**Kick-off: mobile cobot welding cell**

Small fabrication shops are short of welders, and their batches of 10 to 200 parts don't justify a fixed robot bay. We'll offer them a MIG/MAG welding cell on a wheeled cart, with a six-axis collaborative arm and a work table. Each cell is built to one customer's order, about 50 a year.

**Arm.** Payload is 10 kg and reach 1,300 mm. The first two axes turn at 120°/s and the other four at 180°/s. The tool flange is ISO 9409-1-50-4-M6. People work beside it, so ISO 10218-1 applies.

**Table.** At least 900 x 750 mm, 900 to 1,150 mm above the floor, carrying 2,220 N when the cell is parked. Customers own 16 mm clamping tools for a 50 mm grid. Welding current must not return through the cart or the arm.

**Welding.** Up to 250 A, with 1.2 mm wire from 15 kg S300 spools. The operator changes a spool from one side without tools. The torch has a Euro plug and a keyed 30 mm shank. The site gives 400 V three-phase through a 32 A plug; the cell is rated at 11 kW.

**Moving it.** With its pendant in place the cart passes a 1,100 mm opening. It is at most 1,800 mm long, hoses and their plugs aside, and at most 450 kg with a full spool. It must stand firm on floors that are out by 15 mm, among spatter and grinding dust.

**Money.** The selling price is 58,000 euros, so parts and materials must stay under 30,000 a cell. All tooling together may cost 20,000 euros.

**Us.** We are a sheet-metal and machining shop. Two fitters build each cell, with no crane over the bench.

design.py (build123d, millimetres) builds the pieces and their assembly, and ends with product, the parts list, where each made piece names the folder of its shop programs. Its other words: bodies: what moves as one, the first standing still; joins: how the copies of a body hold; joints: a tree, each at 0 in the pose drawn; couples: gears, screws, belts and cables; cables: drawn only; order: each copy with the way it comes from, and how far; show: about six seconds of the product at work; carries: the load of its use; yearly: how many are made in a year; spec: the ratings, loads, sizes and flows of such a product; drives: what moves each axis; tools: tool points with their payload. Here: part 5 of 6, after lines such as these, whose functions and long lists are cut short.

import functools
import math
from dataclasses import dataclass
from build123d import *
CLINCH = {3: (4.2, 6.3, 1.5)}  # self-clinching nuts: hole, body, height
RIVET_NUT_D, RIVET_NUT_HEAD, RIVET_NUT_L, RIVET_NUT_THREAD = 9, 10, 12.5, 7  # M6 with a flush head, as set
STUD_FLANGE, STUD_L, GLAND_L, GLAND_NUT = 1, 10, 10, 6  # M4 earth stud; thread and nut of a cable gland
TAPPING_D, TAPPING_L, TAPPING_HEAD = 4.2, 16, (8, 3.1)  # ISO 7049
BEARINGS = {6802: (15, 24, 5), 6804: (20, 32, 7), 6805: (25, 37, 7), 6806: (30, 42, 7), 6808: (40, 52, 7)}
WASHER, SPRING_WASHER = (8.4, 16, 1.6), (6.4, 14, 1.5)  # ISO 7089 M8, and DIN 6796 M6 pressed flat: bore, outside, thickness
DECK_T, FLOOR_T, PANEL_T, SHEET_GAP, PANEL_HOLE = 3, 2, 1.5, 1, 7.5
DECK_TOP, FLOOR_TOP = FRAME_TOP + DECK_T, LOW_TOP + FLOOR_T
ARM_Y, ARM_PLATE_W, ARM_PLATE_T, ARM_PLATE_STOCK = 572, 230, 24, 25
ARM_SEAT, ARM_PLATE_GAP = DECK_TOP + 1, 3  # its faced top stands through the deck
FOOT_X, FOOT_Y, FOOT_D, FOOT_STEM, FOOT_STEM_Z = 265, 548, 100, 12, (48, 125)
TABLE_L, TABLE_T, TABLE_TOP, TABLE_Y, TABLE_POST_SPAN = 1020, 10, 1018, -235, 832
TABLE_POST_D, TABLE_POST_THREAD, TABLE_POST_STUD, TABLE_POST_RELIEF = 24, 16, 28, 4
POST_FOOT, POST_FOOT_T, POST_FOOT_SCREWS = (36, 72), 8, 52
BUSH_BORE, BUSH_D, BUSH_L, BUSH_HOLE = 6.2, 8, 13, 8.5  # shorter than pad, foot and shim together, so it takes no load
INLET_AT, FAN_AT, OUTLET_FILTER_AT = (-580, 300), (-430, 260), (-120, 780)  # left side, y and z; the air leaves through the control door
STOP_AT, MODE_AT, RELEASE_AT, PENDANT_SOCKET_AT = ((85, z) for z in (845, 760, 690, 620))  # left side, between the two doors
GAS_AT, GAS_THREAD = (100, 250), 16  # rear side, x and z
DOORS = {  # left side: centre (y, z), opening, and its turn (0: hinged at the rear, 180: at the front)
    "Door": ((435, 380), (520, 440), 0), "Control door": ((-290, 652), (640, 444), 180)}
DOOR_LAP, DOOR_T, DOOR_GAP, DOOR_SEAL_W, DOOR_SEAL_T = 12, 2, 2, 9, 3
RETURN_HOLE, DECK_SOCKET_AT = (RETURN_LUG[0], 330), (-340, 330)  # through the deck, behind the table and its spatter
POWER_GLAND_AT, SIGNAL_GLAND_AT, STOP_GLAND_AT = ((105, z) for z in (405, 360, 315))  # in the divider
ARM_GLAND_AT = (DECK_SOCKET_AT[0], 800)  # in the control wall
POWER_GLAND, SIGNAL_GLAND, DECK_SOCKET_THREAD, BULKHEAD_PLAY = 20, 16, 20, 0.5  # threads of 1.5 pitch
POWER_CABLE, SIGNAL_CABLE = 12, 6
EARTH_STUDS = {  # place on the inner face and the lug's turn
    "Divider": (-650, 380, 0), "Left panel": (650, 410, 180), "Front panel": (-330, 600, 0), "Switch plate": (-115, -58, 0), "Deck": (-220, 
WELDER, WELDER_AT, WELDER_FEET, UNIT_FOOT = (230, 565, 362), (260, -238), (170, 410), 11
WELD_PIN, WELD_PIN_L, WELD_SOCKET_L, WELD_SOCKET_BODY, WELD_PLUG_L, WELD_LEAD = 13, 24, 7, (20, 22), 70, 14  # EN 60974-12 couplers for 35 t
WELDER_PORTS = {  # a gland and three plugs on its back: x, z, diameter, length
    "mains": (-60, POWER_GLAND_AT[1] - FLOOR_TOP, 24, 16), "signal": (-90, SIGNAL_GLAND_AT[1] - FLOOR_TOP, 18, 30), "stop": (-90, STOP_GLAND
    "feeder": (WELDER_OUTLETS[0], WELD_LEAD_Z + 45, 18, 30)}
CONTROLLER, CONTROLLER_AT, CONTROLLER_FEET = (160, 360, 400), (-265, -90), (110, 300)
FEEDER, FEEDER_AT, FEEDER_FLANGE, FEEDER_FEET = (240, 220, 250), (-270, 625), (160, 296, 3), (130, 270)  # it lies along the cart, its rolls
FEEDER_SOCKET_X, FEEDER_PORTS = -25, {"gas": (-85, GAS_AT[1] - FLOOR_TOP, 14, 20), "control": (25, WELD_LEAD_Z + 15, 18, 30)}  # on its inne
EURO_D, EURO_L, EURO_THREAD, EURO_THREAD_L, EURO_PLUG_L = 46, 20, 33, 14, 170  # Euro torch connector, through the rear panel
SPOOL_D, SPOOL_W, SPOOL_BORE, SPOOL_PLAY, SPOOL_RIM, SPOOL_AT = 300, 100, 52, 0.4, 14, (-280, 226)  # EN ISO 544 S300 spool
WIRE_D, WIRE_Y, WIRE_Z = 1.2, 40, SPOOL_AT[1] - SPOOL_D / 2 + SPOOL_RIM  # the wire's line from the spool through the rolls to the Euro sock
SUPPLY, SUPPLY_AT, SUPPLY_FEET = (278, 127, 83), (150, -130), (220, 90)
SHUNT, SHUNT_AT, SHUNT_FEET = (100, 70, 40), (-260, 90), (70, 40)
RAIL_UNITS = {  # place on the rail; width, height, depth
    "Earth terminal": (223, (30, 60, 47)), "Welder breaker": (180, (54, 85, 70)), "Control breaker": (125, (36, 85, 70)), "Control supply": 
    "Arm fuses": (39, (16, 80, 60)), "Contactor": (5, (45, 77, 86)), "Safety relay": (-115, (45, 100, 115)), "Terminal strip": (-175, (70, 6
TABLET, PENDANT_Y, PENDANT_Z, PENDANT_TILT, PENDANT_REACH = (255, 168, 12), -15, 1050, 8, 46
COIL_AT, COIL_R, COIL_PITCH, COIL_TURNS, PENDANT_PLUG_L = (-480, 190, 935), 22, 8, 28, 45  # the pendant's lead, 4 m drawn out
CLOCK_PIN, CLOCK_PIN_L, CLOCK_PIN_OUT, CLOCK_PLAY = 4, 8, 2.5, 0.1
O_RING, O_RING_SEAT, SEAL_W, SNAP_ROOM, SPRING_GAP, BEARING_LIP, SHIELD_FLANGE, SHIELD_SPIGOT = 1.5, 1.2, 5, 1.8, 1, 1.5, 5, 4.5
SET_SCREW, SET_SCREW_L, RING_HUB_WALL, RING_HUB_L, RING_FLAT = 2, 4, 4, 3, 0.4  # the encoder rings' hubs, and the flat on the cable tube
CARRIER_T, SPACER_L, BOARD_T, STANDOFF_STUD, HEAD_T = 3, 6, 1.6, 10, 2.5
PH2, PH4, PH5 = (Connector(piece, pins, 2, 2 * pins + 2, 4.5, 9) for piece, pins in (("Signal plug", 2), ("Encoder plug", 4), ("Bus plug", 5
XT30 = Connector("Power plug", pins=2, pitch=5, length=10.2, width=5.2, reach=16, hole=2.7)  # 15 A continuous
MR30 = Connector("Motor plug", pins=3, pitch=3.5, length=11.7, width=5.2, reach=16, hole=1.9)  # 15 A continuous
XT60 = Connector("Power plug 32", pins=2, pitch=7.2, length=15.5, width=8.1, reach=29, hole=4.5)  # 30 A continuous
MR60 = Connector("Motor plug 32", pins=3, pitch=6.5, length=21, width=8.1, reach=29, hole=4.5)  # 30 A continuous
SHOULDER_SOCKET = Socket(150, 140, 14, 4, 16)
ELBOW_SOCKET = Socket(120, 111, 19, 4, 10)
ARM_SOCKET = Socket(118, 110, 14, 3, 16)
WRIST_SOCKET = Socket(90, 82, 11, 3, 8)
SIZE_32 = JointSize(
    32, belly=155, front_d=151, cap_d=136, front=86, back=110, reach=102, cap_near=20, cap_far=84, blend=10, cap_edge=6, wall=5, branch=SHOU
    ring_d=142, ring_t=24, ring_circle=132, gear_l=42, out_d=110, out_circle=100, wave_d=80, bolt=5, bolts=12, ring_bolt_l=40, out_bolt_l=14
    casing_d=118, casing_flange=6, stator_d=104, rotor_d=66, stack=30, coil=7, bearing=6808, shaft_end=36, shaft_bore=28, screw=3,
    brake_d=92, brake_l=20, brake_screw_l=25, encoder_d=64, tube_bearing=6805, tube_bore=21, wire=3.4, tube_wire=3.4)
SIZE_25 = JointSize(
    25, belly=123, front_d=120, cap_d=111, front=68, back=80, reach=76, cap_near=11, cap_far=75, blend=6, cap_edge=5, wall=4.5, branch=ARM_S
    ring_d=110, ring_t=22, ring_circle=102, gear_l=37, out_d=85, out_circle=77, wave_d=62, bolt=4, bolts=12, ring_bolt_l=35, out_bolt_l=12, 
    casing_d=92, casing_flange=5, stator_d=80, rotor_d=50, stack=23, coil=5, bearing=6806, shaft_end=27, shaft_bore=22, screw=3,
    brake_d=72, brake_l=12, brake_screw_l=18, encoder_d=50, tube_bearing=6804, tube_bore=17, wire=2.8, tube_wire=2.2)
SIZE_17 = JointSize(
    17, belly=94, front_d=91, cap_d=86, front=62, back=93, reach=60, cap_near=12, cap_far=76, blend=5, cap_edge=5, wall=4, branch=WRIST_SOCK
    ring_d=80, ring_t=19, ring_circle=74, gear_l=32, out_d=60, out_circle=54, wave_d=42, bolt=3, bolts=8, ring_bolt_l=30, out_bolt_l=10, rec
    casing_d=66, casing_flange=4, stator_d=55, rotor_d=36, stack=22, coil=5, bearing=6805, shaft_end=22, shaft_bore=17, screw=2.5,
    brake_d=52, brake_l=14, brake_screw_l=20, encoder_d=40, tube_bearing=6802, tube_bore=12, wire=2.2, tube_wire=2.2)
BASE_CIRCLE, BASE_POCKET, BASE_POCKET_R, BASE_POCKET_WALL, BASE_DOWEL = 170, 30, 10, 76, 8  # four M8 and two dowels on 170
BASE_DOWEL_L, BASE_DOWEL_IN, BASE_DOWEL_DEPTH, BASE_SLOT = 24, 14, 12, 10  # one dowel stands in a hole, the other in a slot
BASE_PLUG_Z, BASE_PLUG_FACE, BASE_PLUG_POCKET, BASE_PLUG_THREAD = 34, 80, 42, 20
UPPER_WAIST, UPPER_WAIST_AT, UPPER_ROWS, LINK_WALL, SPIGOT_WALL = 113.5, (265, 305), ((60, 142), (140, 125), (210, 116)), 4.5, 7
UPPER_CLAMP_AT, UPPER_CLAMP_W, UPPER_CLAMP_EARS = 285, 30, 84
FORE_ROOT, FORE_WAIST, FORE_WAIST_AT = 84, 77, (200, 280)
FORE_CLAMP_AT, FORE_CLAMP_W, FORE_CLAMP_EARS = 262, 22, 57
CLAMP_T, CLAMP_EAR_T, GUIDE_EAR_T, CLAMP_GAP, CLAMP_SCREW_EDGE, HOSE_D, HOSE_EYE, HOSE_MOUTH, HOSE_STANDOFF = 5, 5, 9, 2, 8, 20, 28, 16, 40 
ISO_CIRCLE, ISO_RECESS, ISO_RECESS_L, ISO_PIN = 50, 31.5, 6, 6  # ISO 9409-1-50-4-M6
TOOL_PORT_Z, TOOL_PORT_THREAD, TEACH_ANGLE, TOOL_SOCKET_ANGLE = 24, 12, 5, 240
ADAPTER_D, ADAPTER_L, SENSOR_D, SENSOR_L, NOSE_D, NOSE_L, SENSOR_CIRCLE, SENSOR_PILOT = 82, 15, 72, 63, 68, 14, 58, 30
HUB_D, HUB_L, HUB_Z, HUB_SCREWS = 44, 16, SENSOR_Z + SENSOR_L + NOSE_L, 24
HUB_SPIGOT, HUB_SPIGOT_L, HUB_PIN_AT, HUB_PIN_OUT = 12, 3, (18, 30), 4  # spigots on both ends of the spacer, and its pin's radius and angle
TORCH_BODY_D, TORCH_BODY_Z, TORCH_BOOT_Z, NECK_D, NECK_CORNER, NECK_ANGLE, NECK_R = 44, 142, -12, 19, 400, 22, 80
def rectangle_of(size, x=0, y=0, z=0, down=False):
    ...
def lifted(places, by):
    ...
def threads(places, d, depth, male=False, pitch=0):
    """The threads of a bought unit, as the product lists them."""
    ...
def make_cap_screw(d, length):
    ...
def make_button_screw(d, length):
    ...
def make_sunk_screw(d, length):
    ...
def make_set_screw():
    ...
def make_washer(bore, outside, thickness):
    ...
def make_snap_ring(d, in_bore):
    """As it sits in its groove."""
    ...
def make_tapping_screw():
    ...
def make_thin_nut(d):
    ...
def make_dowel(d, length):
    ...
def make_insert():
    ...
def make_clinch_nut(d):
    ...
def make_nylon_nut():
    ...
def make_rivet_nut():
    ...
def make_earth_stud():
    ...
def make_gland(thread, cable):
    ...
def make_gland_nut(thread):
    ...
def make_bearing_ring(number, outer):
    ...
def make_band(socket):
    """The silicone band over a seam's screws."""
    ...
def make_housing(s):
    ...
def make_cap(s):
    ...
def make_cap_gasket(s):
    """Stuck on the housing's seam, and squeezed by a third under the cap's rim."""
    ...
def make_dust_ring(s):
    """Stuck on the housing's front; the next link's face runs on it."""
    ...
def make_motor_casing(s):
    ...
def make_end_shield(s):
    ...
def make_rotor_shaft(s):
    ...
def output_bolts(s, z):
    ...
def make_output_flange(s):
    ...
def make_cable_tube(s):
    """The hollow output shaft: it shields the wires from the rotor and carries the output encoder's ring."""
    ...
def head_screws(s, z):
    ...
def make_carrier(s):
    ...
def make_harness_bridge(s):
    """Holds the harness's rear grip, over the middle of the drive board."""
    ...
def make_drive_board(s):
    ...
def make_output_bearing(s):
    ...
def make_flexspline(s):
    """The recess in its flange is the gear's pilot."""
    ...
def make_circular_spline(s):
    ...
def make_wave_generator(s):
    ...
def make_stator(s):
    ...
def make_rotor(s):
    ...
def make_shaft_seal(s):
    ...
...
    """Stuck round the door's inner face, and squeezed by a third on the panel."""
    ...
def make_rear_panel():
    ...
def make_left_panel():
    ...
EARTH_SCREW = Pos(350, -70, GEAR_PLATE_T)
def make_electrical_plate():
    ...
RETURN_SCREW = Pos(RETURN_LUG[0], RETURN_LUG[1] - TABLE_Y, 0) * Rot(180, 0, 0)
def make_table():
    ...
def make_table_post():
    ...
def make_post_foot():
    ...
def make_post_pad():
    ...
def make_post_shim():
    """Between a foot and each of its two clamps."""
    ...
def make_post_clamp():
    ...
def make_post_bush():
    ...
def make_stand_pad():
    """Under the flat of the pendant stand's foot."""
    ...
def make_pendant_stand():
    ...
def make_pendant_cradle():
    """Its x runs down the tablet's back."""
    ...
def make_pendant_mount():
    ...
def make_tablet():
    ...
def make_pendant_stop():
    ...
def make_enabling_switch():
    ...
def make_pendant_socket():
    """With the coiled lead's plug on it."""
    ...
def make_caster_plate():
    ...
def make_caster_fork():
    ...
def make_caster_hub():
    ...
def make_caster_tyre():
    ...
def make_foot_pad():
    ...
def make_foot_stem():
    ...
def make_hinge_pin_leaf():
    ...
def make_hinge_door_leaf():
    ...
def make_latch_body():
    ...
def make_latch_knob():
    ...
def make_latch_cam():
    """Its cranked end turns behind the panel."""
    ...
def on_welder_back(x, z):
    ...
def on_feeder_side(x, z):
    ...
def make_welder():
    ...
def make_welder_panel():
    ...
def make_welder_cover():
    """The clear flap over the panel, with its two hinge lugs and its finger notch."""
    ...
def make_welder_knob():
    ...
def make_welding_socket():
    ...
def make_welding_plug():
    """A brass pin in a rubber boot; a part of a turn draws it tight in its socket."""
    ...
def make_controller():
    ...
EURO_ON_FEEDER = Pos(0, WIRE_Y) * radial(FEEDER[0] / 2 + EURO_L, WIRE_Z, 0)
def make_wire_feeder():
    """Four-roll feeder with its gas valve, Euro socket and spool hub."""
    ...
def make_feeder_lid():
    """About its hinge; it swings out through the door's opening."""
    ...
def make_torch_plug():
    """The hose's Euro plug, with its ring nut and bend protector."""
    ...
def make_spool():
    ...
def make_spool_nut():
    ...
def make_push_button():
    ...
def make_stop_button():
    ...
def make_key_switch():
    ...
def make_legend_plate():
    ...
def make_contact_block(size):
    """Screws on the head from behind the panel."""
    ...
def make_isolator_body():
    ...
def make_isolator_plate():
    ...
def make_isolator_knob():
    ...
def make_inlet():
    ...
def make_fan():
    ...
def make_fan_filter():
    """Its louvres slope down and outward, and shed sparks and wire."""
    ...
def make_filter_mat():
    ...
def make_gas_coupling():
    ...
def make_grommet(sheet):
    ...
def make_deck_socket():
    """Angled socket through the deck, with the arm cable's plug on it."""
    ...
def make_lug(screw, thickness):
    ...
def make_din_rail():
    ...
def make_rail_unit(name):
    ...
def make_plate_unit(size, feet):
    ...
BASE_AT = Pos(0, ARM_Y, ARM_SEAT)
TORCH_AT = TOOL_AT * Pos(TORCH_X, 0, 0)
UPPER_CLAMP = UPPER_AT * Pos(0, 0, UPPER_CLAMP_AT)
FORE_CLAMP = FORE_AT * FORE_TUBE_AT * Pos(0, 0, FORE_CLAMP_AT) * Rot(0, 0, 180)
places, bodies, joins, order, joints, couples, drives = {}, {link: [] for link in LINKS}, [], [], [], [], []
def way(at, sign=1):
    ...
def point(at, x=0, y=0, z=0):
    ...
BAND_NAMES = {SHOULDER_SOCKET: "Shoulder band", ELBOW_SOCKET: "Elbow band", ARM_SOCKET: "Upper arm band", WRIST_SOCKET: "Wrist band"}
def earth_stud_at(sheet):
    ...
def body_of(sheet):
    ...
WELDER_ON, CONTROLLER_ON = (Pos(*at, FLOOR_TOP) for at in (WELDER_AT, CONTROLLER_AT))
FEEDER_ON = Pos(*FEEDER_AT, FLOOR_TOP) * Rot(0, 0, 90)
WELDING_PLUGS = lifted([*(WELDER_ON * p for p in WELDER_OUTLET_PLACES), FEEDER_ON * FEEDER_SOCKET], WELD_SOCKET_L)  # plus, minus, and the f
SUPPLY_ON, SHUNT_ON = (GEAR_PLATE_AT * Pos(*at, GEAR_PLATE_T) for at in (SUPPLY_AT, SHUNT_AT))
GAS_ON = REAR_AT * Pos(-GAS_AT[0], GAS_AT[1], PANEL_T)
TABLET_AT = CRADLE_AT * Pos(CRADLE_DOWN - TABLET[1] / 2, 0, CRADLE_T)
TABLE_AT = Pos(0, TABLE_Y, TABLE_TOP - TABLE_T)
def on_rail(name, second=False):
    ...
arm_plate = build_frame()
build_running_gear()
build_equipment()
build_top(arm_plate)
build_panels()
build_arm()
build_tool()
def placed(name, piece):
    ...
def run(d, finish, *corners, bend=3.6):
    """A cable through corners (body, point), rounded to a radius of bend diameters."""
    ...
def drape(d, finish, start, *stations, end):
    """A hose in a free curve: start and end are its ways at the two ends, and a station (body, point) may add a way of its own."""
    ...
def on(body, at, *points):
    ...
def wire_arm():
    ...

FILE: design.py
def wire_cart():
    def cart(*points):
        return [("cart", p) for p in points]

    def terminal(name, end, x=0, second=False, stub=40):
        """A rail unit's upper (1) or lower (-1) terminal, and a corner clear of it."""
        h, depth = RAIL_UNITS[name][1][1:]
        return on("cart", on_rail(name, second), (x, end * h / 2, depth / 2), (x, end * (h / 2 + stub), depth / 2))

    def link(d, first, second, *between):
        run(d, "grey plastic", *first, *between, *second[::-1])

    def behind(at, depth, stub):
        return on("cart", at, (0, 0, -depth), (0, 0, -depth - stub))

    def controller(x, y, stub=50):
        return on("cart", CONTROLLER_ON, (x, y, CONTROLLER[2] + UNIT_FOOT), (x, y, CONTROLLER[2] + UNIT_FOOT + stub))

    def supply(x, stub=35):
        return on("cart", SUPPLY_ON, (x, SUPPLY[1] / 2, 40), (x, SUPPLY[1] / 2 + stub, 40))

    isolator, *buttons = (SWITCH_AT * p for p in PILOTS)
    link(14, behind(on_left(INLET_AT), 30, 70), behind(isolator * Pos(0, -14), 65, 105))
    link(10, behind(isolator * Pos(0, 14), 65, 60), terminal("Welder breaker", 1, 10, stub=75))
    link(5, terminal("Welder breaker", 1, -18), terminal("Control breaker", 1))
    link(5, terminal("Control breaker", -1, -10, stub=45), terminal("Control supply", -1, stub=25))
    link(5, terminal("Control breaker", -1, 8), supply(80))
    link(7, supply(-120, 30), terminal("Contactor", -1, stub=35))
    link(4, supply(-51), terminal("Arm fuses", -1))
    link(4, terminal("Arm fuses", 1, stub=58), terminal("Safety relay", 1, 5, stub=48))
    link(7, terminal("Contactor", 1), terminal("Contactor", 1, second=True))
    link(7, terminal("Contactor", -1, second=True, stub=60), controller(40, -120))
    link(5, on("cart", SHUNT_ON, (0, -SHUNT[1] / 2, 20), (0, -SHUNT[1] / 2 - 50, 20)), controller(40, 60))
    link(4, terminal("Control supply", 1, stub=55), terminal("Terminal strip", 1, -25, stub=88))
    link(4, terminal("Terminal strip", -1, -10, stub=60), controller(40, 0))
    link(4, terminal("Terminal strip", -1, 25, stub=45), terminal("Safety relay", -1, -5, stub=25))
    lugs = {sheet: on(body_of(sheet), earth_stud_at(sheet), (55, 0, STUD_FLANGE + 3.6), (18, 0, STUD_FLANGE + 3.6)) for sheet in EARTH_STUDS}
    for end, x, stub, rest in ((-1, -10, 25, cart((-170, -565, 680)) + behind(on_left(INLET_AT) * Pos(0, 18), 30, 45)[::-1]), (-1, -3, 45, cart((-200, -575, 660), (-380, -605, 470)) + lugs["Left panel"]),
                               (-1, 4, 30, cart((-130, -590, 670), (-130, -595, 380)) + lugs["Divider"]), (-1, 11, 30, on("cart", GEAR_PLATE_AT * EARTH_SCREW, (0, 60, 3.6), (0, 18, 3.6))),
                               (1, 0, 40, cart((-220, -620, 700)) + lugs["Switch plate"]), (1, 10, 25, cart((-170, -620, 805), (-200, -670, 640)) + lugs["Front panel"]),
                               (1, -10, 110, cart((-110, -640, 915)) + lugs["Deck"]), (-1, -7, 70, cart((-200, -540, 630), (-300, -520, 440), (-360, -545, 640)) + lugs["Control door"])):
        run(4, "green and yellow plastic", *terminal("Earth terminal", end, x, stub=stub), *rest)
    link(4, terminal("Terminal strip", -1, 8, stub=130), on("cart", on_left(FAN_AT), (0, 60, -20), (0, 330, -20)))
    for second in (False, True):
        link(3, terminal("Safety relay", 1, 12 + 7 * second, stub=34 - 14 * second), terminal("Contactor", 1, -16, second, stub=62 - 34 * second))
    for d, at, x, stub in ((5, STOP_AT, -3, 72), (4, MODE_AT, -11, 56), (4, RELEASE_AT, -18, 40)):
        link(d, behind(on_left(at), 46.5, 150), terminal("Safety relay", 1, x, stub=stub))
    link(4, terminal("Safety relay", -1, 6, stub=40), controller(40, -60))
    link(5, behind(SWITCH_AT * FRONT_STOP, 45, 60), terminal("Safety relay", -1, 15, stub=60), *cart((-215, -420, 826)))
    for k, button in enumerate(buttons):
        link(4, behind(button, 45, 40), terminal("Terminal strip", 1, 26 - 11 * k, stub=100), *cart((-150 - 8 * k, -420, 860 - 6 * k)))
    (x, y), z = DECK_SOCKET_AT, ARM_GLAND_AT[1]
    run(12, "orange plastic", *controller(-55, 100)[:1], *cart((x, CONTROLLER_AT[1] + 100, z), (x, y, z), (x, y, DECK_TOP - 16)))
    run(12, "orange plastic", *cart((x, y + 50, DECK_TOP + 13), (x, y + 90, DECK_TOP + 13), (x, ARM_Y, DECK_TOP + 7), (-235, ARM_Y, ARM_SEAT + BASE_PLUG_Z)), *on("cart", BASE_AT * BASE_PLUG_AT, (0, 0, 104)))
    turns = [Pos(*COIL_AT) * Rot(0, 0, 180 - 90 * k) * Pos(COIL_R, 0, -k * COIL_PITCH / 4) * Rot(90, 0, 0) for k in range(4 * COIL_TURNS + 3)]
    socket = on_left(PENDANT_SOCKET_AT)
    drape(SIGNAL_CABLE, "black rubber", REAR, *on("cart", TABLET_AT, (40, -TABLET[0] / 2, TABLET[2] / 2)), *cart((-500, 150, 968)), *(("cart", point(p), way(p)) for p in turns), *cart((-515, 135, 680), (-520, 105, 630)),
          *on("cart", socket, (0, 0, PENDANT_PLUG_L)), end=RIGHT)
    link(SIGNAL_CABLE, behind(socket, GLAND_L, 200), terminal("Terminal strip", -1, -25, stub=90))

    def port(name):
        """The end of a gland or plug on the welder's back."""
        x, z, _, length = WELDER_PORTS[name]
        return point(WELDER_ON * on_welder_back(x, z), z=length)

    def feeder_port(name):
        x, z, _, length = FEEDER_PORTS[name]
        return point(FEEDER_ON * on_feeder_side(x, z), z=length)

    for d, colour, name, (y, z), start, x in (
            (POWER_CABLE, "black rubber", "mains", POWER_GLAND_AT, terminal("Welder breaker", -1, stub=50) + cart((-140, -532, 600)), -140),
            (SIGNAL_CABLE, "grey plastic", "signal", SIGNAL_GLAND_AT, on("cart", CONTROLLER_ON, (CONTROLLER[0] / 2, 150, 180), (CONTROLLER[0] / 2 + 60, 150, 180)), -60),
            (SIGNAL_CABLE, "yellow plastic", "stop", STOP_GLAND_AT, terminal("Safety relay", -1, stub=120), -80)):
        run(d, colour, *start, *cart((x, y, z), (port(name)[0], y, z), port(name)))
    plus, minus, feeder = (point(at, z=WELD_PLUG_L) for at in WELDING_PLUGS)
    run(WELD_LEAD, "black rubber", *cart(plus, (plus[0], *feeder[1:]), feeder))
    lug = TABLE_AT * RETURN_SCREW * Rot(0, 0, -90)
    run(WELD_LEAD, "black rubber", *cart(minus, (minus[0], 240, minus[2]), (minus[0], 240, 560), (*RETURN_HOLE, 560), (*RETURN_HOLE, TABLE_TOP - TABLE_T - 7.2)), *on("cart", lug, (36, 0, 7.2)), bend=3.1)
    (x, y, z), end = port("feeder"), feeder_port("control")
    run(7, "black rubber", *cart((x, y, z), (x, y + 20, z), (x, y + 60, end[2]), (x, *end[1:]), end))
    run(10, "blue plastic", *behind(GAS_ON, 24, 0)[:1], *cart((GAS_AT[0], *feeder_port("gas")[1:]), feeder_port("gas")))
    run(WIRE_D, "copper", *on("cart", FEEDER_ON, (SPOOL_AT[0], WIRE_Y, WIRE_Z), (FEEDER[0] / 2, WIRE_Y, WIRE_Z)))
    eyes = [(body, point(at, 0, waist / 2 + HOSE_STANDOFF, z), way(at)) for body, at, waist in (("upper arm", UPPER_CLAMP, UPPER_WAIST), ("forearm", FORE_CLAMP, FORE_WAIST)) for z in (-25, 25)]
    drape(HOSE_D, "black rubber", REAR, *on("cart", FEEDER_ON * EURO_ON_FEEDER, (0, 0, EURO_PLUG_L)), *cart((-270, 1075, 190), (-130, 1135, 145), (-10, 1045, 270), (-50, 965, 570)),
          *cart((-130, 935, 900), (-165, 905, 1130), (-175, 825, 1250)), ("upper arm", (-198, 590, 1350)), *eyes[:2],
          ("upper arm", (-175, 560, 1665)), ("upper arm", (-80, 635, 1725)), ("forearm", (10, 605, 1785)), ("forearm", (50, 480, 1835)), *eyes[2:],
          ("forearm", (155, 270, 1885)), ("forearm", (84, 160, 1945)), ("wrist 1", (96, 55, 2002)),
          ("wrist 2", (205, -10, 2026)), ("tool", (343, -51, 1993)), *on("tool", TORCH_AT, (0, 0, TORCH_BOOT_Z)), end=way(TORCH_AT))


wire_arm()
wire_cart()


if __name__ == "__main__":
    assembly = Compound(children=[
        *placed("Left corner post", make_member("Left corner post")),  # Left corner post
        *placed("Bay corner post", make_member("Bay corner post")),  # Bay corner post
        *placed("Rear right post", make_member("Rear right post")),  # Rear right post
        *placed("Front middle post", make_member("Front middle post")),  # Front middle post
        *placed("Centre post", make_member("Centre post")),  # Centre post
        *placed("Left middle post", make_member("Left middle post")),  # Left middle post
        *placed("Right middle post", make_member("Right middle post")),  # Right middle post
        *placed("Front bottom rail", make_member("Front bottom rail")),  # Front bottom rail
        *placed("Front top rail", make_member("Front top rail")),  # Front top rail
        *placed("Rear bottom rail", make_member("Rear bottom rail")),  # Rear bottom rail
        *placed("Rear top rail", make_member("Rear top rail")),  # Rear top rail
        *placed("Left bottom rail", make_member("Left bottom rail")),  # Left bottom rail
        *placed("Left top rail", make_member("Left top rail")),  # Left top rail
        *placed("Right bottom rail", make_member("Right bottom rail")),  # Right bottom rail
        *placed("Right top rail", make_member("Right top rail")),  # Right top rail
        *placed("Cross rail", make_member("Cross rail")),  # Cross rail
        *placed("Spine rail", make_member("Spine rail")),  # Spine rail
        *placed("Right shelf rail", make_member("Right shelf rail")),  # Right shelf rail
        *placed("Bearer", make_member("Bearer")),  # Bearer
        *placed("Feeder bearer", make_member("Feeder bearer")),  # Feeder bearer
        *placed("Bay rail", make_member("Bay rail")),  # Bay rail
        *placed("Corner plate", make_corner_plate()),  # Corner plate
        *placed("Floor", make_floor()),  # Floor
        *placed("Shelf", make_shelf()),  # Shelf
        *placed("Divider", make_divider()),  # Divider
        *placed("Bay wall", make_bay_wall()),  # Bay wall
        *placed("Control wall", make_control_wall()),  # Control wall
        *placed("Arm plate", make_arm_plate()),  # Arm plate
        *placed("Earth stud", make_earth_stud()),  # Earth stud
        *placed("Earth lug", make_lug(4, 1)),  # Earth lug
        *placed("Lock nut M4", make_nylon_nut()),  # Lock nut M4
        *placed("Rivet nut", make_rivet_nut()),  # Rivet nut
        *placed("Caster plate", make_caster_plate()),  # Caster plate
        *placed("Caster fork", make_caster_fork()),  # Caster fork
        *placed("Caster hub", make_caster_hub()),  # Caster hub
        *placed("Caster tyre", make_caster_tyre()),  # Caster tyre
        *placed("Foot pad", make_foot_pad()),  # Foot pad
        *placed("Foot stem", make_foot_stem()),  # Foot stem
        *placed("Lock nut M12", make_thin_nut(FOOT_STEM)),  # Lock nut M12
        *placed("Power gland", make_gland(POWER_GLAND, POWER_CABLE)),  # Power gland
        *placed("Bulkhead nut M20", make_gland_nut(POWER_GLAND)),  # Bulkhead nut M20
        *placed("Signal gland", make_gland(SIGNAL_GLAND, SIGNAL_CABLE)),  # Signal gland
        *placed("Bulkhead nut M16", make_gland_nut(SIGNAL_GLAND)),  # Bulkhead nut M16
        *placed("Panel grommet", make_grommet(PANEL_T)),  # Panel grommet
        *placed("DIN rail", make_din_rail()),  # DIN rail
        *placed("Earth terminal", make_rail_unit("Earth terminal")),  # Earth terminal
        *placed("Welder breaker", make_rail_unit("Welder breaker")),  # Welder breaker
        *placed("Control breaker", make_rail_unit("Control breaker")),  # Control breaker
        *placed("Control supply", make_rail_unit("Control supply")),  # Control supply
        *placed("Arm fuses", make_rail_unit("Arm fuses")),  # Arm fuses
        *placed("Contactor", make_rail_unit("Contactor")),  # Contactor
        *placed("Safety relay", make_rail_unit("Safety relay")),  # Safety relay
        *placed("Terminal strip", make_rail_unit("Terminal strip")),  # Terminal strip
        *placed("Electrical plate", make_electrical_plate()),  # Electrical plate
        *placed("Arm supply", make_plate_unit(SUPPLY, SUPPLY_FEET)),  # Arm supply
        *placed("Braking shunt", make_plate_unit(SHUNT, SHUNT_FEET)),  # Braking shunt
        *placed("Controller", make_controller()),  # Controller
        *placed("Welder", make_welder()),  # Welder
        *placed("Welder panel", make_welder_panel()),  # Welder panel
        *placed("Welder knob", make_welder_knob()),  # Welder knob
        *placed("Welder cover", make_welder_cover()),  # Welder cover
        *placed("Welder socket", make_welding_socket()),  # Welder socket
        *placed("Welder gas cap", make_welder_knob()),  # Welder gas cap
        *placed("Wire feeder", make_wire_feeder()),  # Wire feeder
        *placed("Feeder lid", make_feeder_lid()),  # Feeder lid
        *placed("Feeder socket", make_welding_socket()),  # Feeder socket
        *placed("Welding plug", make_welding_plug()),  # Welding plug
        *placed("Wire spool", make_spool()),  # Wire spool
        *placed("Spool nut", make_spool_nut()),  # Spool nut
        *placed("Torch plug", make_torch_plug()),  # Torch plug
        *placed("Deck", make_deck()),  # Deck
        *placed("Deck socket", make_deck_socket()),  # Deck socket
        *placed("Deck grommet", make_grommet(DECK_T)),  # Deck grommet
        *placed("Post pad", make_post_pad()),  # Post pad
        *placed("Stand pad", make_stand_pad()),  # Stand pad
        *placed("Post bush", make_post_bush()),  # Post bush
        *placed("Post shim", make_post_shim()),  # Post shim
        *placed("Post clamp", make_post_clamp()),  # Post clamp
        *placed("Spring washer M6", make_washer(*SPRING_WASHER)),  # Spring washer M6
        *placed("Post foot", make_post_foot()),  # Post foot
        *placed("Table post", make_table_post()),  # Table post
        *placed("Lock nut M16", make_thin_nut(TABLE_POST_THREAD)),  # Lock nut M16
        *placed("Pendant stand", make_pendant_stand()),  # Pendant stand
        *placed("Pendant cradle", make_pendant_cradle()),  # Pendant cradle
        *placed("Pendant mount", make_pendant_mount()),  # Pendant mount
        *placed("Table", make_table()),  # Table
        *placed("Return lug", make_lug(8, 3)),  # Return lug
        *placed("Washer M8", make_washer(*WASHER)),  # Washer M8
        *placed("Tablet", make_tablet()),  # Tablet
        *placed("Pendant stop", make_pendant_stop()),  # Pendant stop
        *placed("Enabling switch", make_enabling_switch()),  # Enabling switch
        *placed("Base dowel", make_dowel(BASE_DOWEL, BASE_DOWEL_L)),  # Base dowel
        *placed("Front panel", make_front_panel()),  # Front panel
        *placed("Clinch nut M3", make_clinch_nut(3)),  # Clinch nut M3
        *placed("Isolator plate", make_isolator_plate()),  # Isolator plate
        *placed("Isolator knob", make_isolator_knob()),  # Isolator knob
        *placed("Switch plate", make_switch_plate()),  # Switch plate
        *placed("Legend plate", make_legend_plate()),  # Legend plate
        *placed("Start button", make_push_button()),  # Start button
        *placed("Pause button", make_push_button()),  # Pause button
        *placed("Stop button", make_push_button()),  # Stop button
        *placed("Reset button", make_push_button()),  # Reset button
        *placed("Contact block", make_contact_block((30, 40, 25))),  # Contact block
        *placed("Isolator body", make_isolator_body()),  # Isolator body
        *placed("Left panel", make_left_panel()),  # Left panel
        *placed("Door", make_door("Door")),  # Door
        *placed("Door seal", make_door_seal("Door")),  # Door seal
        *placed("Control door", make_door("Control door")),  # Control door
        *placed("Control door seal", make_door_seal("Control door")),  # Control door seal
        *placed("Hinge pin leaf", make_hinge_pin_leaf()),  # Hinge pin leaf
        *placed("Hinge door leaf", make_hinge_door_leaf()),  # Hinge door leaf
        *placed("Latch body", make_latch_body()),  # Latch body
        *placed("Latch knob", make_latch_knob()),  # Latch knob
        *placed("Latch cam", make_latch_cam()),  # Latch cam
        *placed("Brake release", make_key_switch()),  # Brake release
        *placed("Mode switch", make_key_switch()),  # Mode switch
        *placed("Pendant socket", make_pendant_socket()),  # Pendant socket
        *placed("Emergency stop", make_stop_button()),  # Emergency stop
        *placed("Mains inlet", make_inlet()),  # Mains inlet
        *placed("Fan filter", make_fan_filter()),  # Fan filter
        *placed("Filter mat", make_filter_mat()),  # Filter mat
        *placed("Fan", make_fan()),  # Fan
        *placed("Rear panel", make_rear_panel()),  # Rear panel
        *placed("Gas coupling", make_gas_coupling()),  # Gas coupling
        *placed("Right panel", make_right_panel()),  # Right panel
        *placed("Base", make_base()),  # Base
        *placed("Arm receptacle", make_arm_receptacle()),  # Arm receptacle
        *placed("Housing 32", make_housing(SIZE_32)),  # Housing 32
        *placed("Motor casing 32", make_motor_casing(SIZE_32)),  # Motor casing 32
        *placed("End shield 32", make_end_shield(SIZE_32)),  # End shield 32
        *placed("Carrier 32", make_carrier(SIZE_32)),  # Carrier 32
        *placed("Rotor shaft 32", make_rotor_shaft(SIZE_32)),  # Rotor shaft 32
        *placed("Output flange 32", make_output_flange(SIZE_32)),  # Output flange 32
        *placed("Cable tube 32", make_cable_tube(SIZE_32)),  # Cable tube 32
        *placed("Stator 32", make_stator(SIZE_32)),  # Stator 32
        *placed("Rotor 32", make_rotor(SIZE_32)),  # Rotor 32
        *placed("Wave generator 32", make_wave_generator(SIZE_32)),  # Wave generator 32
        *placed("Flexspline 32", make_flexspline(SIZE_32)),  # Flexspline 32
        *placed("Bearing 6808 outer", make_bearing_ring(6808, outer=True)),  # Bearing 6808 outer
        *placed("Bearing 6808 inner", make_bearing_ring(6808, outer=False)),  # Bearing 6808 inner
        *placed("Shaft seal 32", make_shaft_seal(SIZE_32)),  # Shaft seal 32

        *placed("Bore ring 32", make_snap_ring(BEARINGS[SIZE_32.bearing][1], in_bore=True)),  # Bore ring 32
        *placed("Shaft ring 32", make_snap_ring(BEARINGS[SIZE_32.bearing][0], in_bore=False)),  # Shaft ring 32
        *placed("Dust ring 32", make_dust_ring(SIZE_32)),  # Dust ring 32
        *placed("Cap gasket 32", make_cap_gasket(SIZE_32)),  # Cap gasket 32
        *placed("Thermal pad 32", make_thermal_pad(SIZE_32)),  # Thermal pad 32
        *placed("Wave spring 32", make_wave_spring(SIZE_32)),  # Wave spring 32
        *placed("Standoff 32", make_standoff(SIZE_32)),  # Standoff 32
        *placed("Brake 32", make_brake(SIZE_32)),  # Brake 32
        *placed("Brake disc 32", make_brake_disc(SIZE_32)),  # Brake disc 32
        *placed("Motor encoder ring 32", make_motor_encoder_ring(SIZE_32)),  # Motor encoder ring 32
        *placed("O-ring 32", make_o_ring(o_ring_bore(SIZE_32))),  # O-ring 32
        *placed("V-ring 32", make_v_ring(SIZE_32)),  # V-ring 32
        *placed("Flange O-ring 32", make_o_ring(SIZE_32.flange_o_ring)),  # Flange O-ring 32
        *placed("Clocking pin", make_dowel(CLOCK_PIN, CLOCK_PIN_L)),  # Clocking pin
        *placed("Bearing 6805 outer", make_bearing_ring(6805, outer=True)),  # Bearing 6805 outer
        *placed("Bearing 6805 inner", make_bearing_ring(6805, outer=False)),  # Bearing 6805 inner
        *placed("Encoder head 32", make_encoder_head(SIZE_32)),  # Encoder head 32
        *placed("Drive board 32", make_drive_board(SIZE_32)),  # Drive board 32
        *placed("Harness bridge 32", make_harness_bridge(SIZE_32)),  # Harness bridge 32
        *placed("Harness grip 32", make_harness_grip(SIZE_32)),  # Harness grip 32
        *placed("Board spacer M3", make_spacer(3)),  # Board spacer M3
        *placed("Power plug 32", make_plug(XT60)),  # Power plug 32
        *placed("Motor plug 32", make_plug(MR60)),  # Motor plug 32
        *placed("Elbow power plug", make_elbow_power_plug()),  # Elbow power plug
        *placed("Power plug", make_plug(XT30)),  # Power plug
        *placed("Bus plug", make_plug(PH5)),  # Bus plug
        *placed("Set screw", make_set_screw()),  # Set screw
        *placed("Signal plug", make_plug(PH2)),  # Signal plug
        *placed("Motor plug", make_plug(MR30)),  # Motor plug
        *placed("Encoder plug", make_plug(PH4)),  # Encoder plug
        *placed("Circular spline 32", make_circular_spline(SIZE_32)),  # Circular spline 32
        *placed("Output bearing 32", make_output_bearing(SIZE_32)),  # Output bearing 32
        *placed("Output encoder ring 32", make_output_encoder_ring(SIZE_32)),  # Output encoder ring 32
        *placed("Shoulder band", make_band(SHOULDER_SOCKET)),  # Shoulder band
        *placed("Upper arm", make_upper_arm()),  # Upper arm
        *placed("Housing 25", make_housing(SIZE_25)),  # Housing 25
        *placed("Motor casing 25", make_motor_casing(SIZE_25)),  # Motor casing 25
        *placed("End shield 25", make_end_shield(SIZE_25)),  # End shield 25
        *placed("Carrier 25", make_carrier(SIZE_25)),  # Carrier 25
        *placed("Rotor shaft 25", make_rotor_shaft(SIZE_25)),  # Rotor shaft 25
        *placed("Output flange 25", make_output_flange(SIZE_25)),  # Output flange 25
        *placed("Cable tube 25", make_cable_tube(SIZE_25)),  # Cable tube 25
        *placed("Stator 25", make_stator(SIZE_25)),  # Stator 25
        *placed("Rotor 25", make_rotor(SIZE_25)),  # Rotor 25
        *placed("Wave generator 25", make_wave_generator(SIZE_25)),  # Wave generator 25
        *placed("Flexspline 25", make_flexspline(SIZE_25)),  # Flexspline 25
        *placed("Bearing 6806 outer", make_bearing_ring(6806, outer=True)),  # Bearing 6806 outer
        *placed("Bearing 6806 inner", make_bearing_ring(6806, outer=False)),  # Bearing 6806 inner
        *placed("Shaft seal 25", make_shaft_seal(SIZE_25)),  # Shaft seal 25
        *placed("Bore ring 25", make_snap_ring(BEARINGS[SIZE_25.bearing][1], in_bore=True)),  # Bore ring 25
        *placed("Shaft ring 25", make_snap_ring(BEARINGS[SIZE_25.bearing][0], in_bore=False)),  # Shaft ring 25
        *placed("Dust ring 25", make_dust_ring(SIZE_25)),  # Dust ring 25
        *placed("Cap gasket 25", make_cap_gasket(SIZE_25)),  # Cap gasket 25
        *placed("Thermal pad 25", make_thermal_pad(SIZE_25)),  # Thermal pad 25
        *placed("Wave spring 25", make_wave_spring(SIZE_25)),  # Wave spring 25
        *placed("Standoff 25", make_standoff(SIZE_25)),  # Standoff 25
        *placed("Brake 25", make_brake(SIZE_25)),  # Brake 25
        *placed("Brake disc 25", make_brake_disc(SIZE_25)),  # Brake disc 25
        *placed("Motor encoder ring 25", make_motor_encoder_ring(SIZE_25)),  # Motor encoder ring 25
        *placed("O-ring 25", make_o_ring(o_ring_bore(SIZE_25))),  # O-ring 25
        *placed("V-ring 25", make_v_ring(SIZE_25)),  # V-ring 25
        *placed("Flange O-ring 25", make_o_ring(SIZE_25.flange_o_ring)),  # Flange O-ring 25
        *placed("Bearing 6804 outer", make_bearing_ring(6804, outer=True)),  # Bearing 6804 outer
        *placed("Bearing 6804 inner", make_bearing_ring(6804, outer=False)),  # Bearing 6804 inner
        *placed("Encoder head 25", make_encoder_head(SIZE_25)),  # Encoder head 25
        *placed("Drive board 25", make_drive_board(SIZE_25)),  # Drive board 25
        *placed("Harness bridge 25", make_harness_bridge(SIZE_25)),  # Harness bridge 25
        *placed("Harness grip 25", make_harness_grip(SIZE_25)),  # Harness grip 25
        *placed("Circular spline 25", make_circular_spline(SIZE_25)),  # Circular spline 25
        *placed("Output bearing 25", make_output_bearing(SIZE_25)),  # Output bearing 25
        *placed("Output encoder ring 25", make_output_encoder_ring(SIZE_25)),  # Output encoder ring 25
        *placed("Upper arm band", make_band(ARM_SOCKET)),  # Upper arm band
        *placed("Forearm", make_forearm()),  # Forearm
        *placed("Elbow band", make_band(ELBOW_SOCKET)),  # Elbow band
        *placed("Housing 17", make_housing(SIZE_17)),  # Housing 17
        *placed("Motor casing 17", make_motor_casing(SIZE_17)),  # Motor casing 17
        *placed("End shield 17", make_end_shield(SIZE_17)),  # End shield 17
        *placed("Carrier 17", make_carrier(SIZE_17)),  # Carrier 17
        *placed("Rotor shaft 17", make_rotor_shaft(SIZE_17)),  # Rotor shaft 17
        *placed("Output flange 17", make_output_flange(SIZE_17)),  # Output flange 17
        *placed("Cable tube 17", make_cable_tube(SIZE_17)),  # Cable tube 17
        *placed("Stator 17", make_stator(SIZE_17)),  # Stator 17
        *placed("Rotor 17", make_rotor(SIZE_17)),  # Rotor 17
        *placed("Wave generator 17", make_wave_generator(SIZE_17)),  # Wave generator 17
        *placed("Flexspline 17", make_flexspline(SIZE_17)),  # Flexspline 17
        *placed("Shaft seal 17", make_shaft_seal(SIZE_17)),  # Shaft seal 17
        *placed("Bore ring 17", make_snap_ring(BEARINGS[SIZE_17.bearing][1], in_bore=True)),  # Bore ring 17
        *placed("Shaft ring 17", make_snap_ring(BEARINGS[SIZE_17.bearing][0], in_bore=False)),  # Shaft ring 17
        *placed("Dust ring 17", make_dust_ring(SIZE_17)),  # Dust ring 17
        *placed("Cap gasket 17", make_cap_gasket(SIZE_17)),  # Cap gasket 17
        *placed("Thermal pad 17", make_thermal_pad(SIZE_17)),  # Thermal pad 17
        *placed("Wave spring 17", make_wave_spring(SIZE_17)),  # Wave spring 17
        *placed("Standoff 17", make_standoff(SIZE_17)),  # Standoff 17
        *placed("Brake 17", make_brake(SIZE_17)),  # Brake 17
        *placed("Brake disc 17", make_brake_disc(SIZE_17)),  # Brake disc 17
        *placed("Motor encoder ring 17", make_motor_encoder_ring(SIZE_17)),  # Motor encoder ring 17
        *placed("O-ring 17", make_o_ring(o_ring_bore(SIZE_17))),  # O-ring 17
        *placed("V-ring 17", make_v_ring(SIZE_17)),  # V-ring 17
        *placed("Flange O-ring 17", make_o_ring(SIZE_17.flange_o_ring)),  # Flange O-ring 17
        *placed("Bearing 6802 outer", make_bearing_ring(6802, outer=True)),  # Bearing 6802 outer
        *placed("Bearing 6802 inner", make_bearing_ring(6802, outer=False)),  # Bearing 6802 inner
        *placed("Encoder head 17", make_encoder_head(SIZE_17)),  # Encoder head 17
        *placed("Drive board 17", make_drive_board(SIZE_17)),  # Drive board 17
        *placed("Harness bridge 17", make_harness_bridge(SIZE_17)),  # Harness bridge 17
        *placed("Harness grip 17", make_harness_grip(SIZE_17)),  # Harness grip 17
        *placed("Board spacer M2.5", make_spacer(2.5)),  # Board spacer M2.5
        *placed("Circular spline 17", make_circular_spline(SIZE_17)),  # Circular spline 17
        *placed("Output bearing 17", make_output_bearing(SIZE_17)),  # Output bearing 17
        *placed("Output encoder ring 17", make_output_encoder_ring(SIZE_17)),  # Output encoder ring 17
        *placed("Wrist band", make_band(WRIST_SOCKET)),  # Wrist band
        *placed("Tool flange", make_tool_flange()),  # Tool flange
        *placed("Tool board", make_tool_board()),  # Tool board
        *placed("Tool power plug", make_lying_plug("supply")),  # Tool power plug
        *placed("Tool bus plug", make_lying_plug("bus end")),  # Tool bus plug
        *placed("Teach button", make_tool_port(3.5)),  # Teach button
        *placed("Tool socket", make_tool_port(12)),  # Tool socket
        *placed("Cap 32", make_cap(SIZE_32)),  # Cap 32
        *placed("Insert M3", make_insert()),  # Insert M3
        *placed("Cap 25", make_cap(SIZE_25)),  # Cap 25
        *placed("Cap 17", make_cap(SIZE_17)),  # Cap 17
        *placed("Upper arm hose guide", make_hose_clamp(UPPER_WAIST, UPPER_CLAMP_W, UPPER_CLAMP_EARS, eye=True)),  # Upper arm hose guide
        *placed("Upper arm strap", make_hose_clamp(UPPER_WAIST, UPPER_CLAMP_W, UPPER_CLAMP_EARS, eye=False)),  # Upper arm strap
        *placed("Tapping screw", make_tapping_screw()),  # Tapping screw
        *placed("Forearm hose guide", make_hose_clamp(FORE_WAIST, FORE_CLAMP_W, FORE_CLAMP_EARS, eye=True)),  # Forearm hose guide
        *placed("Forearm strap", make_hose_clamp(FORE_WAIST, FORE_CLAMP_W, FORE_CLAMP_EARS, eye=False)),  # Forearm strap
        *placed("Flange adapter", make_adapter()),  # Flange adapter
        *placed("Flange dowel", make_dowel(ISO_PIN, 14)),  # Flange dowel
        *placed("Shock sensor", make_shock_sensor()),  # Shock sensor
        *placed("Sensor nose", make_sensor_nose()),  # Sensor nose
        *placed("Guide button", make_guide_button()),  # Guide button
        *placed("Bracket spacer", make_bracket_spacer()),  # Bracket spacer
        *placed("Spacer dowel", make_dowel(CLOCK_PIN, HUB_L + 2 * HUB_PIN_OUT)),  # Spacer dowel
        *placed("Torch bracket", make_torch_bracket()),  # Torch bracket
        *placed("Torch clamp", make_torch_clamp()),  # Torch clamp
        *placed("Torch body", make_torch_body()),  # Torch body
        *placed("Torch collar", make_torch_collar()),  # Torch collar
        *placed("Torch boot", make_torch_boot()),  # Torch boot
        *placed("Torch neck", make_torch_neck()),  # Torch neck
        *placed("Nozzle insulator", make_nozzle_insulator()),  # Nozzle insulator
        *placed("Contact tip", make_contact_tip()),  # Contact tip
        *placed("Gas nozzle", make_nozzle()),  # Gas nozzle
        *placed("Torch clamp cap", make_torch_clamp_cap()),  # Torch clamp cap
        *placed("Button screw M8x12", make_button_screw(8, 12)),  # Button screw M8x12
        *placed("Button screw M4x10", make_button_screw(4, 10)),  # Button screw M4x10
        *placed("Button screw M4x8", make_button_screw(4, 8)),  # Button screw M4x8
        *placed("Button screw M6x16", make_button_screw(6, 16)),  # Button screw M6x16
        *placed("Button screw M6x12", make_button_screw(6, 12)),  # Button screw M6x12
        *placed("Button screw M6x35", make_button_screw(6, 35)),  # Button screw M6x35
        *placed("Countersunk screw M4x8", make_sunk_screw(4, 8)),  # Countersunk screw M4x8
        *placed("Button screw M5x12", make_button_screw(5, 12)),  # Button screw M5x12
        *placed("Countersunk screw M10x25", make_sunk_screw(10, 25)),  # Countersunk screw M10x25
        *placed("Button screw M3x6", make_button_screw(3, 6)),  # Button screw M3x6
        *placed("Cap screw M4x35", make_cap_screw(4, 35)),  # Cap screw M4x35
        *placed("Cap screw M8x40", make_cap_screw(8, 40)),  # Cap screw M8x40
        *placed("Cap screw M3x25", make_cap_screw(3, 25)),  # Cap screw M3x25
        *placed("Cap screw M2x5", make_cap_screw(2, 5)),  # Cap screw M2x5
        *placed("Cap screw M5x40", make_cap_screw(5, 40)),  # Cap screw M5x40
        *placed("Cap screw M5x14", make_cap_screw(5, 14)),  # Cap screw M5x14
        *placed("Cap screw M3x16", make_cap_screw(3, 16)),  # Cap screw M3x16
        *placed("Countersunk screw M4x10", make_sunk_screw(4, 10)),  # Countersunk screw M4x10
        *placed("Cap screw M3x18", make_cap_screw(3, 18)),  # Cap screw M3x18
        *placed("Cap screw M4x12", make_cap_screw(4, 12)),  # Cap screw M4x12
        *placed("Countersunk screw M3x8", make_sunk_screw(3, 8)),  # Countersunk screw M3x8
        *placed("Cap screw M2.5x20", make_cap_screw(2.5, 20)),  # Cap screw M2.5x20
        *placed("Cap screw M3x30", make_cap_screw(3, 30)),  # Cap screw M3x30
        *placed("Cap screw M3x10", make_cap_screw(3, 10)),  # Cap screw M3x10
        *placed("Cap screw M2.5x16", make_cap_screw(2.5, 16)),  # Cap screw M2.5x16
        *placed("Cap screw M2.5x25", make_cap_screw(2.5, 25)),  # Cap screw M2.5x25
        *placed("Button screw M3x12", make_button_screw(3, 12)),  # Button screw M3x12
        *placed("Countersunk screw M3x10", make_sunk_screw(3, 10)),  # Countersunk screw M3x10
        *placed("Cap screw M6x20", make_cap_screw(6, 20)),  # Cap screw M6x20
        *placed("Cap screw M4x60", make_cap_screw(4, 60)),  # Cap screw M4x60
        *placed("Cap screw M6x55", make_cap_screw(6, 55)),  # Cap screw M6x55
        *placed("Cap screw M5x35", make_cap_screw(5, 35)),  # Cap screw M5x35
        *placed("Cap screw M4x30", make_cap_screw(4, 30)),  # Cap screw M4x30
    ])


# ================================================================ the product
def made(name, material, finish, **more):
    return {name: {"folder": name.lower().replace(" ", "_"), "material": material, "finish": finish, **more}}


def bought(name, what, finish=None, material=None, grams=None, **more):
    told = {"bought": what, "finish": finish, "material": material, "grams": grams, **more}
    return {name: {key: value for key, value in told.items() if value is not None}}


def joint_pieces(s, watts, brake_torque, grams):
    n = s.gear
    gear, motor = f"strain wave reducer, size {n}, 100:1, hat type, hollow, with crossed roller bearing", f"frameless brushless motor kit {s.stator_d} x {s.stack}, 48 V {watts} W"
    brake, encoder = f"power-off spring brake {s.brake_d}, 48 V, {brake_torque} N m", f"dual magnetic ring encoder kit {s.encoder_d}, absolute, 20 bit"
    standoff, (journal, seat, _) = s.shield_z - s.carrier_top, BEARINGS[s.bearing]

    def hub_thread(tip, hub_d):
        wall = hub_d / 2 + tip.position.X
        return threads(lifted([tip], wall), SET_SCREW, wall - 0.5)

    return {
        **made(f"Housing {n}", "aluminium A356", ARM_PAINT), **made(f"Cap {n}", "ASA", "#f4f3ef paint"),
        **made(f"Motor casing {n}", "aluminium 6061-T6", "aluminium"), **made(f"End shield {n}", "aluminium 6061-T6", "aluminium"), **made(f"Carrier {n}", "aluminium 6061-T6", "aluminium"),
        **made(f"Rotor shaft {n}", "alloy steel 42CrMo4", "steel"), **made(f"Output flange {n}", "aluminium 7075-T6", "aluminium"), **made(f"Cable tube {n}", "stainless steel 304", "stainless steel"),
        **made(f"Drive board {n}", "FR4", "green plastic"), **made(f"Cap gasket {n}", "foam", "#d3d5d5 rubber"), **made(f"Dust ring {n}", "felt", "#8c8e90 felt"),
        **made(f"Harness bridge {n}", "galvanised steel DX51D", "zinc steel"),
        **bought(f"Harness grip {n}", f"slit cable grommet with collar for a {s.tube_bore} hole, three leads to {s.tube_wire}", "black rubber", "rubber NBR", round(s.tube_bore**2 / 110, 1)),
        **bought(f"Output bearing {n}", gear, "steel", "steel", grams[0]), **bought(f"Flexspline {n}", gear, "steel", "steel", grams[1]),
        **bought(f"Circular spline {n}", gear, "blackened steel", "steel", grams[2], threads=threads(output_bolts(s, s.out_z), s.bolt, 2.4 * s.bolt)),
        **bought(f"Wave generator {n}", gear, "steel", "steel", grams[3]),
        **bought(f"Stator {n}", motor, "copper", "steel", grams[4]), **bought(f"Rotor {n}", motor, "dark grey paint", "steel", grams[5]),
        **bought(f"Brake {n}", brake, "blackened steel", "steel", grams[6]), **bought(f"Brake disc {n}", brake, "steel", "steel", grams[7]),
        **bought(f"Motor encoder ring {n}", f"magnetic encoder ring {s.encoder_d}, motor track, set screw hub", "black plastic", "aluminium", grams[8], threads=hub_thread(motor_ring_screw(s), s.encoder_d)),
        **bought(f"Output encoder ring {n}", f"magnetic encoder ring {s.encoder_d - 11}, absolute track, set screw hub", "black plastic", "aluminium", grams[9], threads=hub_thread(output_ring_screw(s), s.ring_hub)),
        **bought(f"Encoder head {n}", encoder + ", reading head 3.3 V", "green plastic", "FR4", grams[9], threads=threads(head_screws(s, s.carrier_top), 2, HEAD_T)),
        **bought(f"Shaft seal {n}", f"shaft seal {journal} x {seat} x {SEAL_W} NBR", "black rubber", "rubber NBR", 6),
        **bought(f"Bore ring {n}", f"lugless retaining ring SB {seat} for a bore", "blackened steel", "spring steel", 3, flexible=True),
        **bought(f"Shaft ring {n}", f"lugless retaining ring SW {journal} for a shaft", "blackened steel", "spring steel", 2.5, flexible=True),
        **bought(f"Thermal pad {n}", "soft silicone thermal gap pad {} x {} x {}, 5 W/mK, self-adhesive".format(*pad_size(s)), "#7d8fa3 rubber", "silicone", round(0.003 * math.prod(pad_size(s)))),
        **bought(f"O-ring {n}", f"ORING {o_ring_bore(s)}x{O_RING}"), **bought(f"Flange O-ring {n}", f"ORING {s.flange_o_ring}x{O_RING}"),
        **bought(f"V-ring {n}", f"V-ring seal for a {s.tube_end + 1} shaft, NBR", "black rubber", "rubber NBR", 1.5),
        **bought(f"Wave spring {n}", f"wave spring washer for a {seat} bore, free height 2.5", "blackened steel", "spring steel", 2, flexible=True),
        **bought(f"Standoff {n}", f"hexagon standoff M{s.screw} x {standoff:g}, male and female", "brass", "brass", 5,
                 threads=threads([Pos()], s.screw, STANDOFF_STUD, male=True) + threads([Pos(0, 0, standoff)], s.screw, 8))}


def bearing_pieces(number, grams):
    name = f"BEARING {number}" if number <= 6805 else f"deep groove ball bearing {number}-2RS"
    return {**bought(f"Bearing {number} outer", name, "steel", "steel", 0.65 * grams), **bought(f"Bearing {number} inner", name, "steel", "steel", 0.35 * grams)}


def unit(what, *parts):
    """The parts of one bought unit: name, finish, material, grams, and its threads if it has any."""
    return {key: value for name, finish, material, grams, *more in parts for key, value in bought(name, what, finish, material, grams, threads=more[0] if more else None).items()}


def foot_threads(feet, d, depth):
    return threads(rectangle_of(feet, down=True), d, depth)


ARM_PAINT, CART_PAINT, ORANGE, TEAL = "#d3d5d5 paint", "#2f353a paint", "#f4491c paint", "#0a9cbb plastic"
SCREW_STANDARDS = {"Cap screw": "ISO4762", "Button screw": "ISO7380", "Countersunk screw": "ISO10642"}
SCREW_FINISH = {"Button screw M6x16": "blackened steel", "Countersunk screw M3x10": ARM_PAINT}
PILOT_THREAD, BLOCK_THREAD = threads([Pos()], 22, 18, male=True, pitch=1), threads([Pos()], 22, 19, pitch=1)
PORT_THREAD = threads([Pos()], TOOL_PORT_THREAD, 12, male=True, pitch=1)
TWIST_LOCK = threads([Pos(0, 0, WELD_SOCKET_L)], WELD_PIN, WELD_PIN_L + 2, pitch=4)

kinds = [
    *(made(name, "mild steel S235", ORANGE if "bottom" in name else CART_PAINT) for name in MEMBERS),  # one weldment in two colours, given here by piece
    *(made(name, "mild steel S235", CART_PAINT) for name in ("Corner plate", "Deck", "Pendant stand")),
    made("Arm plate", "mild steel S235", CART_PAINT),  # its faced top is masked, and so is the base's underside: the arm is bolted metal to metal
    *(made(name, "phenolic laminate", "#2a1a16 plastic") for name in ("Post pad", "Post shim", "Stand pad")), made("Post clamp", "mild steel S235", "zinc steel"),
    bought("Post bush", f"insulating sleeve for M6, {BUSH_D} x {BUSH_L}, glass-filled", "black plastic", "PA6-GF30", 0.4),
    *(made(name, "steel DC01", CART_PAINT) for name in ("Floor", "Shelf", "Divider", "Bay wall", "Control wall", "Front panel", "Switch plate", "Left panel", "Rear panel", "Right panel", *DOORS, "Pendant cradle")),
    *(bought(f"{name} seal", f"soft self-adhesive foam strip {DOOR_SEAL_W} x {DOOR_SEAL_T}, {2 * sum(opening) + 4 * DOOR_LAP} long", "black rubber", "foam", 6) for name, (_, opening, _) in DOORS.items()),
    made("Electrical plate", "galvanised steel DX51D", "zinc steel"),
    made("Table", "mild steel S235", ORANGE),  # only edges and underside: the top and the lug's seat are masked and bare, to carry the welding current
    made("Table post", "stainless steel 303", "stainless steel", threads=threads([Pos(0, 0, -TABLE_POST_RELIEF)], TABLE_POST_THREAD, TABLE_POST_STUD - TABLE_POST_RELIEF, male=True)),
    made("Post foot", "mild steel S235", CART_PAINT, threads=threads([Pos(0, 0, POST_FOOT_T)], TABLE_POST_THREAD, POST_FOOT_T)),
    made("Base", "aluminium 6061-T6", ARM_PAINT), made("Upper arm", "aluminium A356", ARM_PAINT), made("Forearm", "aluminium A356", ARM_PAINT), made("Tool flange", "aluminium 6061-T6", ARM_PAINT),
    made("Tool board", "FR4", "green plastic"),
    *(made(name, "silicone", "#22327f rubber") for name in BAND_NAMES.values()),
    *(made(f"{link} {half}", "PETG", TEAL) for link in ("Upper arm", "Forearm") for half in ("hose guide", "strap")),
    *(made(name, "aluminium 6061-T6", "black paint") for name in ("Flange adapter", "Bracket spacer")),
    *(made(name, "aluminium 6061-T6", "aluminium") for name in ("Torch bracket", "Torch clamp", "Torch clamp cap")),
    joint_pieces(SIZE_32, 900, 6.5, (1100, 230, 1250, 420, 1050, 380, 600, 90, 25, 12)),
    joint_pieces(SIZE_25, 640, 3.2, (530, 130, 590, 200, 480, 165, 230, 45, 15, 8)),
    joint_pieces(SIZE_17, 180, 0.6, (260, 70, 230, 90, 220, 65, 120, 30, 10, 5)),
    *(bearing_pieces(number, grams) for number, grams in ((6802, 7), (6804, 18), (6805, 22), (6806, 26), (6808, 33))),
    *(bought(name, f"{SCREW_STANDARDS[kind]} {size}", SCREW_FINISH.get(name)) for name in places for kind, _, size in [name.rpartition(" ")] if kind in SCREW_STANDARDS),
    bought("Clocking pin", f"ISO2338 {CLOCK_PIN}x{CLOCK_PIN_L}"), bought("Base dowel", f"ISO2338 {BASE_DOWEL}x{BASE_DOWEL_L}"), bought("Flange dowel", f"ISO2338 {ISO_PIN}x14"),
    bought("Spacer dowel", f"ISO2338 {CLOCK_PIN}x{HUB_L + 2 * HUB_PIN_OUT}"), bought("Set screw", f"ISO4026 M{SET_SCREW}x{SET_SCREW_L}"), bought("Washer M8", "ISO7089 M8"),
    bought("Spring washer M6", "conical spring washer DIN 6796 M6", "zinc steel", "spring steel", 1.4),
    bought("Insert M3", "INSERT M3x4"), bought("Tapping screw", f"TAPPING {TAPPING_D}x{TAPPING_L}"), *(bought(f"Clinch nut M{d}", f"CLINCH M{d}") for d in CLINCH),
    bought("Lock nut M4", "ISO10511 M4"), bought("Lock nut M12", "ISO4035 M12"), bought("Lock nut M16", "ISO4035 M16"),
    bought("Rivet nut", "rivet nut M6, knurled, flush head, grip 0.5 to 3", "zinc steel", "steel", 3, threads=threads([Pos(0, 0, RIVET_NUT_THREAD - RIVET_NUT_L)], 6, RIVET_NUT_THREAD)),
    bought("Earth stud", "flanged earthing weld stud M4", "steel", "steel", 1.5, threads=threads([Pos(0, 0, STUD_L)], 4, STUD_L - STUD_FLANGE, male=True)),
    *(bought(name, f"cable gland M{d}x1.5 with strain relief", "black plastic", "PA6", 9, threads=threads([Pos()], d, GLAND_L, male=True, pitch=1.5))
      for name, d in (("Power gland", POWER_GLAND), ("Signal gland", SIGNAL_GLAND))),
    *(bought(f"Bulkhead nut M{d}", f"bulkhead nut M{d}x1.5", "brass", "brass", 10, threads=threads([Pos(0, 0, GLAND_NUT)], d, GLAND_NUT, pitch=1.5)) for d in (SIGNAL_GLAND, POWER_GLAND)),
    *(bought(f"Board spacer M{d}", f"solder-on spacer for M{d}, {SPACER_L} long, tinned brass", "zinc steel", "brass", grams) for d, grams in ((3, 1), (2.5, 0.7))),
    bought("Power plug 32", "keyed power connector XT60, 2 pins, 30 A continuous", "yellow plastic", "PA6", 7), bought("Motor plug 32", "keyed motor connector MR60, 3 pins, 30 A continuous", "yellow plastic", "PA6", 10),
    bought("Elbow power plug", "angled keyed power connector XT60PW, 2 pins, 30 A continuous", "yellow plastic", "PA6", 8),
    bought("Power plug", "keyed power connector XT30U, 2 pins, 15 A continuous", "yellow plastic", "PA6", 2), bought("Motor plug", "keyed motor connector MR30, 3 pins, 15 A continuous", "yellow plastic", "PA6", 3),
    bought("Signal plug", "keyed connector PH, 2 pins, 2 A", "white plastic", "PA6", 0.5), bought("Encoder plug", "keyed connector PH, 4 pins, 2 A", "white plastic", "PA6", 0.8),
    bought("Bus plug", "keyed connector PH, 5 pins, 2 A", "white plastic", "PA6", 1),
    bought("Tool power plug", "angled keyed power connector XT30PW, 2 pins, 15 A continuous", "yellow plastic", "PA6", 2.5), bought("Tool bus plug", "angled keyed connector PH, 2 pins, 2 A", "white plastic", "PA6", 0.5),
    bought("Pendant socket", "circular connector M16, 12 pins, with its plug", "chrome", "brass", 45, threads=threads([Pos()], SIGNAL_GLAND, GLAND_L, male=True, pitch=1.5)),
    bought("Arm receptacle", "hybrid circular connector, 48 V 40 A, earth and four signal pins, with its plug", "chrome", "zinc", 190, threads=threads([Pos()], BASE_PLUG_THREAD, 12, male=True, pitch=1.5)),
    bought("Deck socket", "angled hybrid circular connector, 48 V 40 A, earth and four signal pins, with its plug", "#55585c paint", "zinc", 130, threads=threads([Pos()], DECK_SOCKET_THREAD, 16, male=True, pitch=1.5)),
    bought("Teach button", "metal push button M12, 24 V", "chrome", "stainless steel", 9, threads=PORT_THREAD), bought("Tool socket", "M8 sensor socket in an M12 body, with its plug", "chrome", "brass", 12, threads=PORT_THREAD),
    unit("torch shock sensor with hand-guiding button, contacts to 30 V", ("Shock sensor", "aluminium", "aluminium", 560), ("Guide button", "black plastic", "ABS", 45),
         ("Sensor nose", "black paint", "aluminium", 120, threads(hub_screws(SENSOR_L + NOSE_L), 6, NOSE_L - 1))),
    unit("air-cooled robot MIG/MAG torch, 250 A, 22 degree neck", ("Torch body", "black plastic", "PA6-GF30", 520), ("Torch collar", "chrome", "brass", 90), ("Torch boot", "black rubber", "rubber", 140),
         ("Torch neck", "chrome", "brass", 230), ("Nozzle insulator", "black plastic", "bakelite", 15), ("Contact tip", "copper", "copper", 30), ("Gas nozzle", "copper", "copper", 80)),
    unit("swivel caster 75 with brake, polyurethane tread on an aluminium core, 200 kg", ("Caster plate", "zinc steel", "steel", 220), ("Caster fork", "zinc steel", "steel", 330), ("Caster hub", "aluminium", "aluminium", 150), ("Caster tyre", "#f2672e plastic", "polyurethane", 70)),
    unit("levelling foot 100, M12", ("Foot pad", "black plastic", "PA6-GF30", 170), ("Foot stem", "zinc steel", "steel", 75, threads([Pos(0, 0, FOOT_STEM_Z[1])], FOOT_STEM, FOOT_STEM_Z[1] - FOOT_STEM_Z[0] - 2, male=True))),
    unit("MIG/MAG inverter 250 A, 400 V 3~, with front and rear outlets, robot interface and two-channel stop input", ("Welder", "#34363a paint", "steel", 23500, foot_threads(WELDER_FEET, 6, UNIT_FOOT + 2)), ("Welder panel", "black plastic", "PC", 60),
         ("Welder knob", "#f2672e plastic", "ABS", 8), ("Welder socket", "brass", "brass", 55, TWIST_LOCK), ("Welder gas cap", "#2f62b5 plastic", "ABS", 8), ("Welder cover", "clear", "PC", 100)),
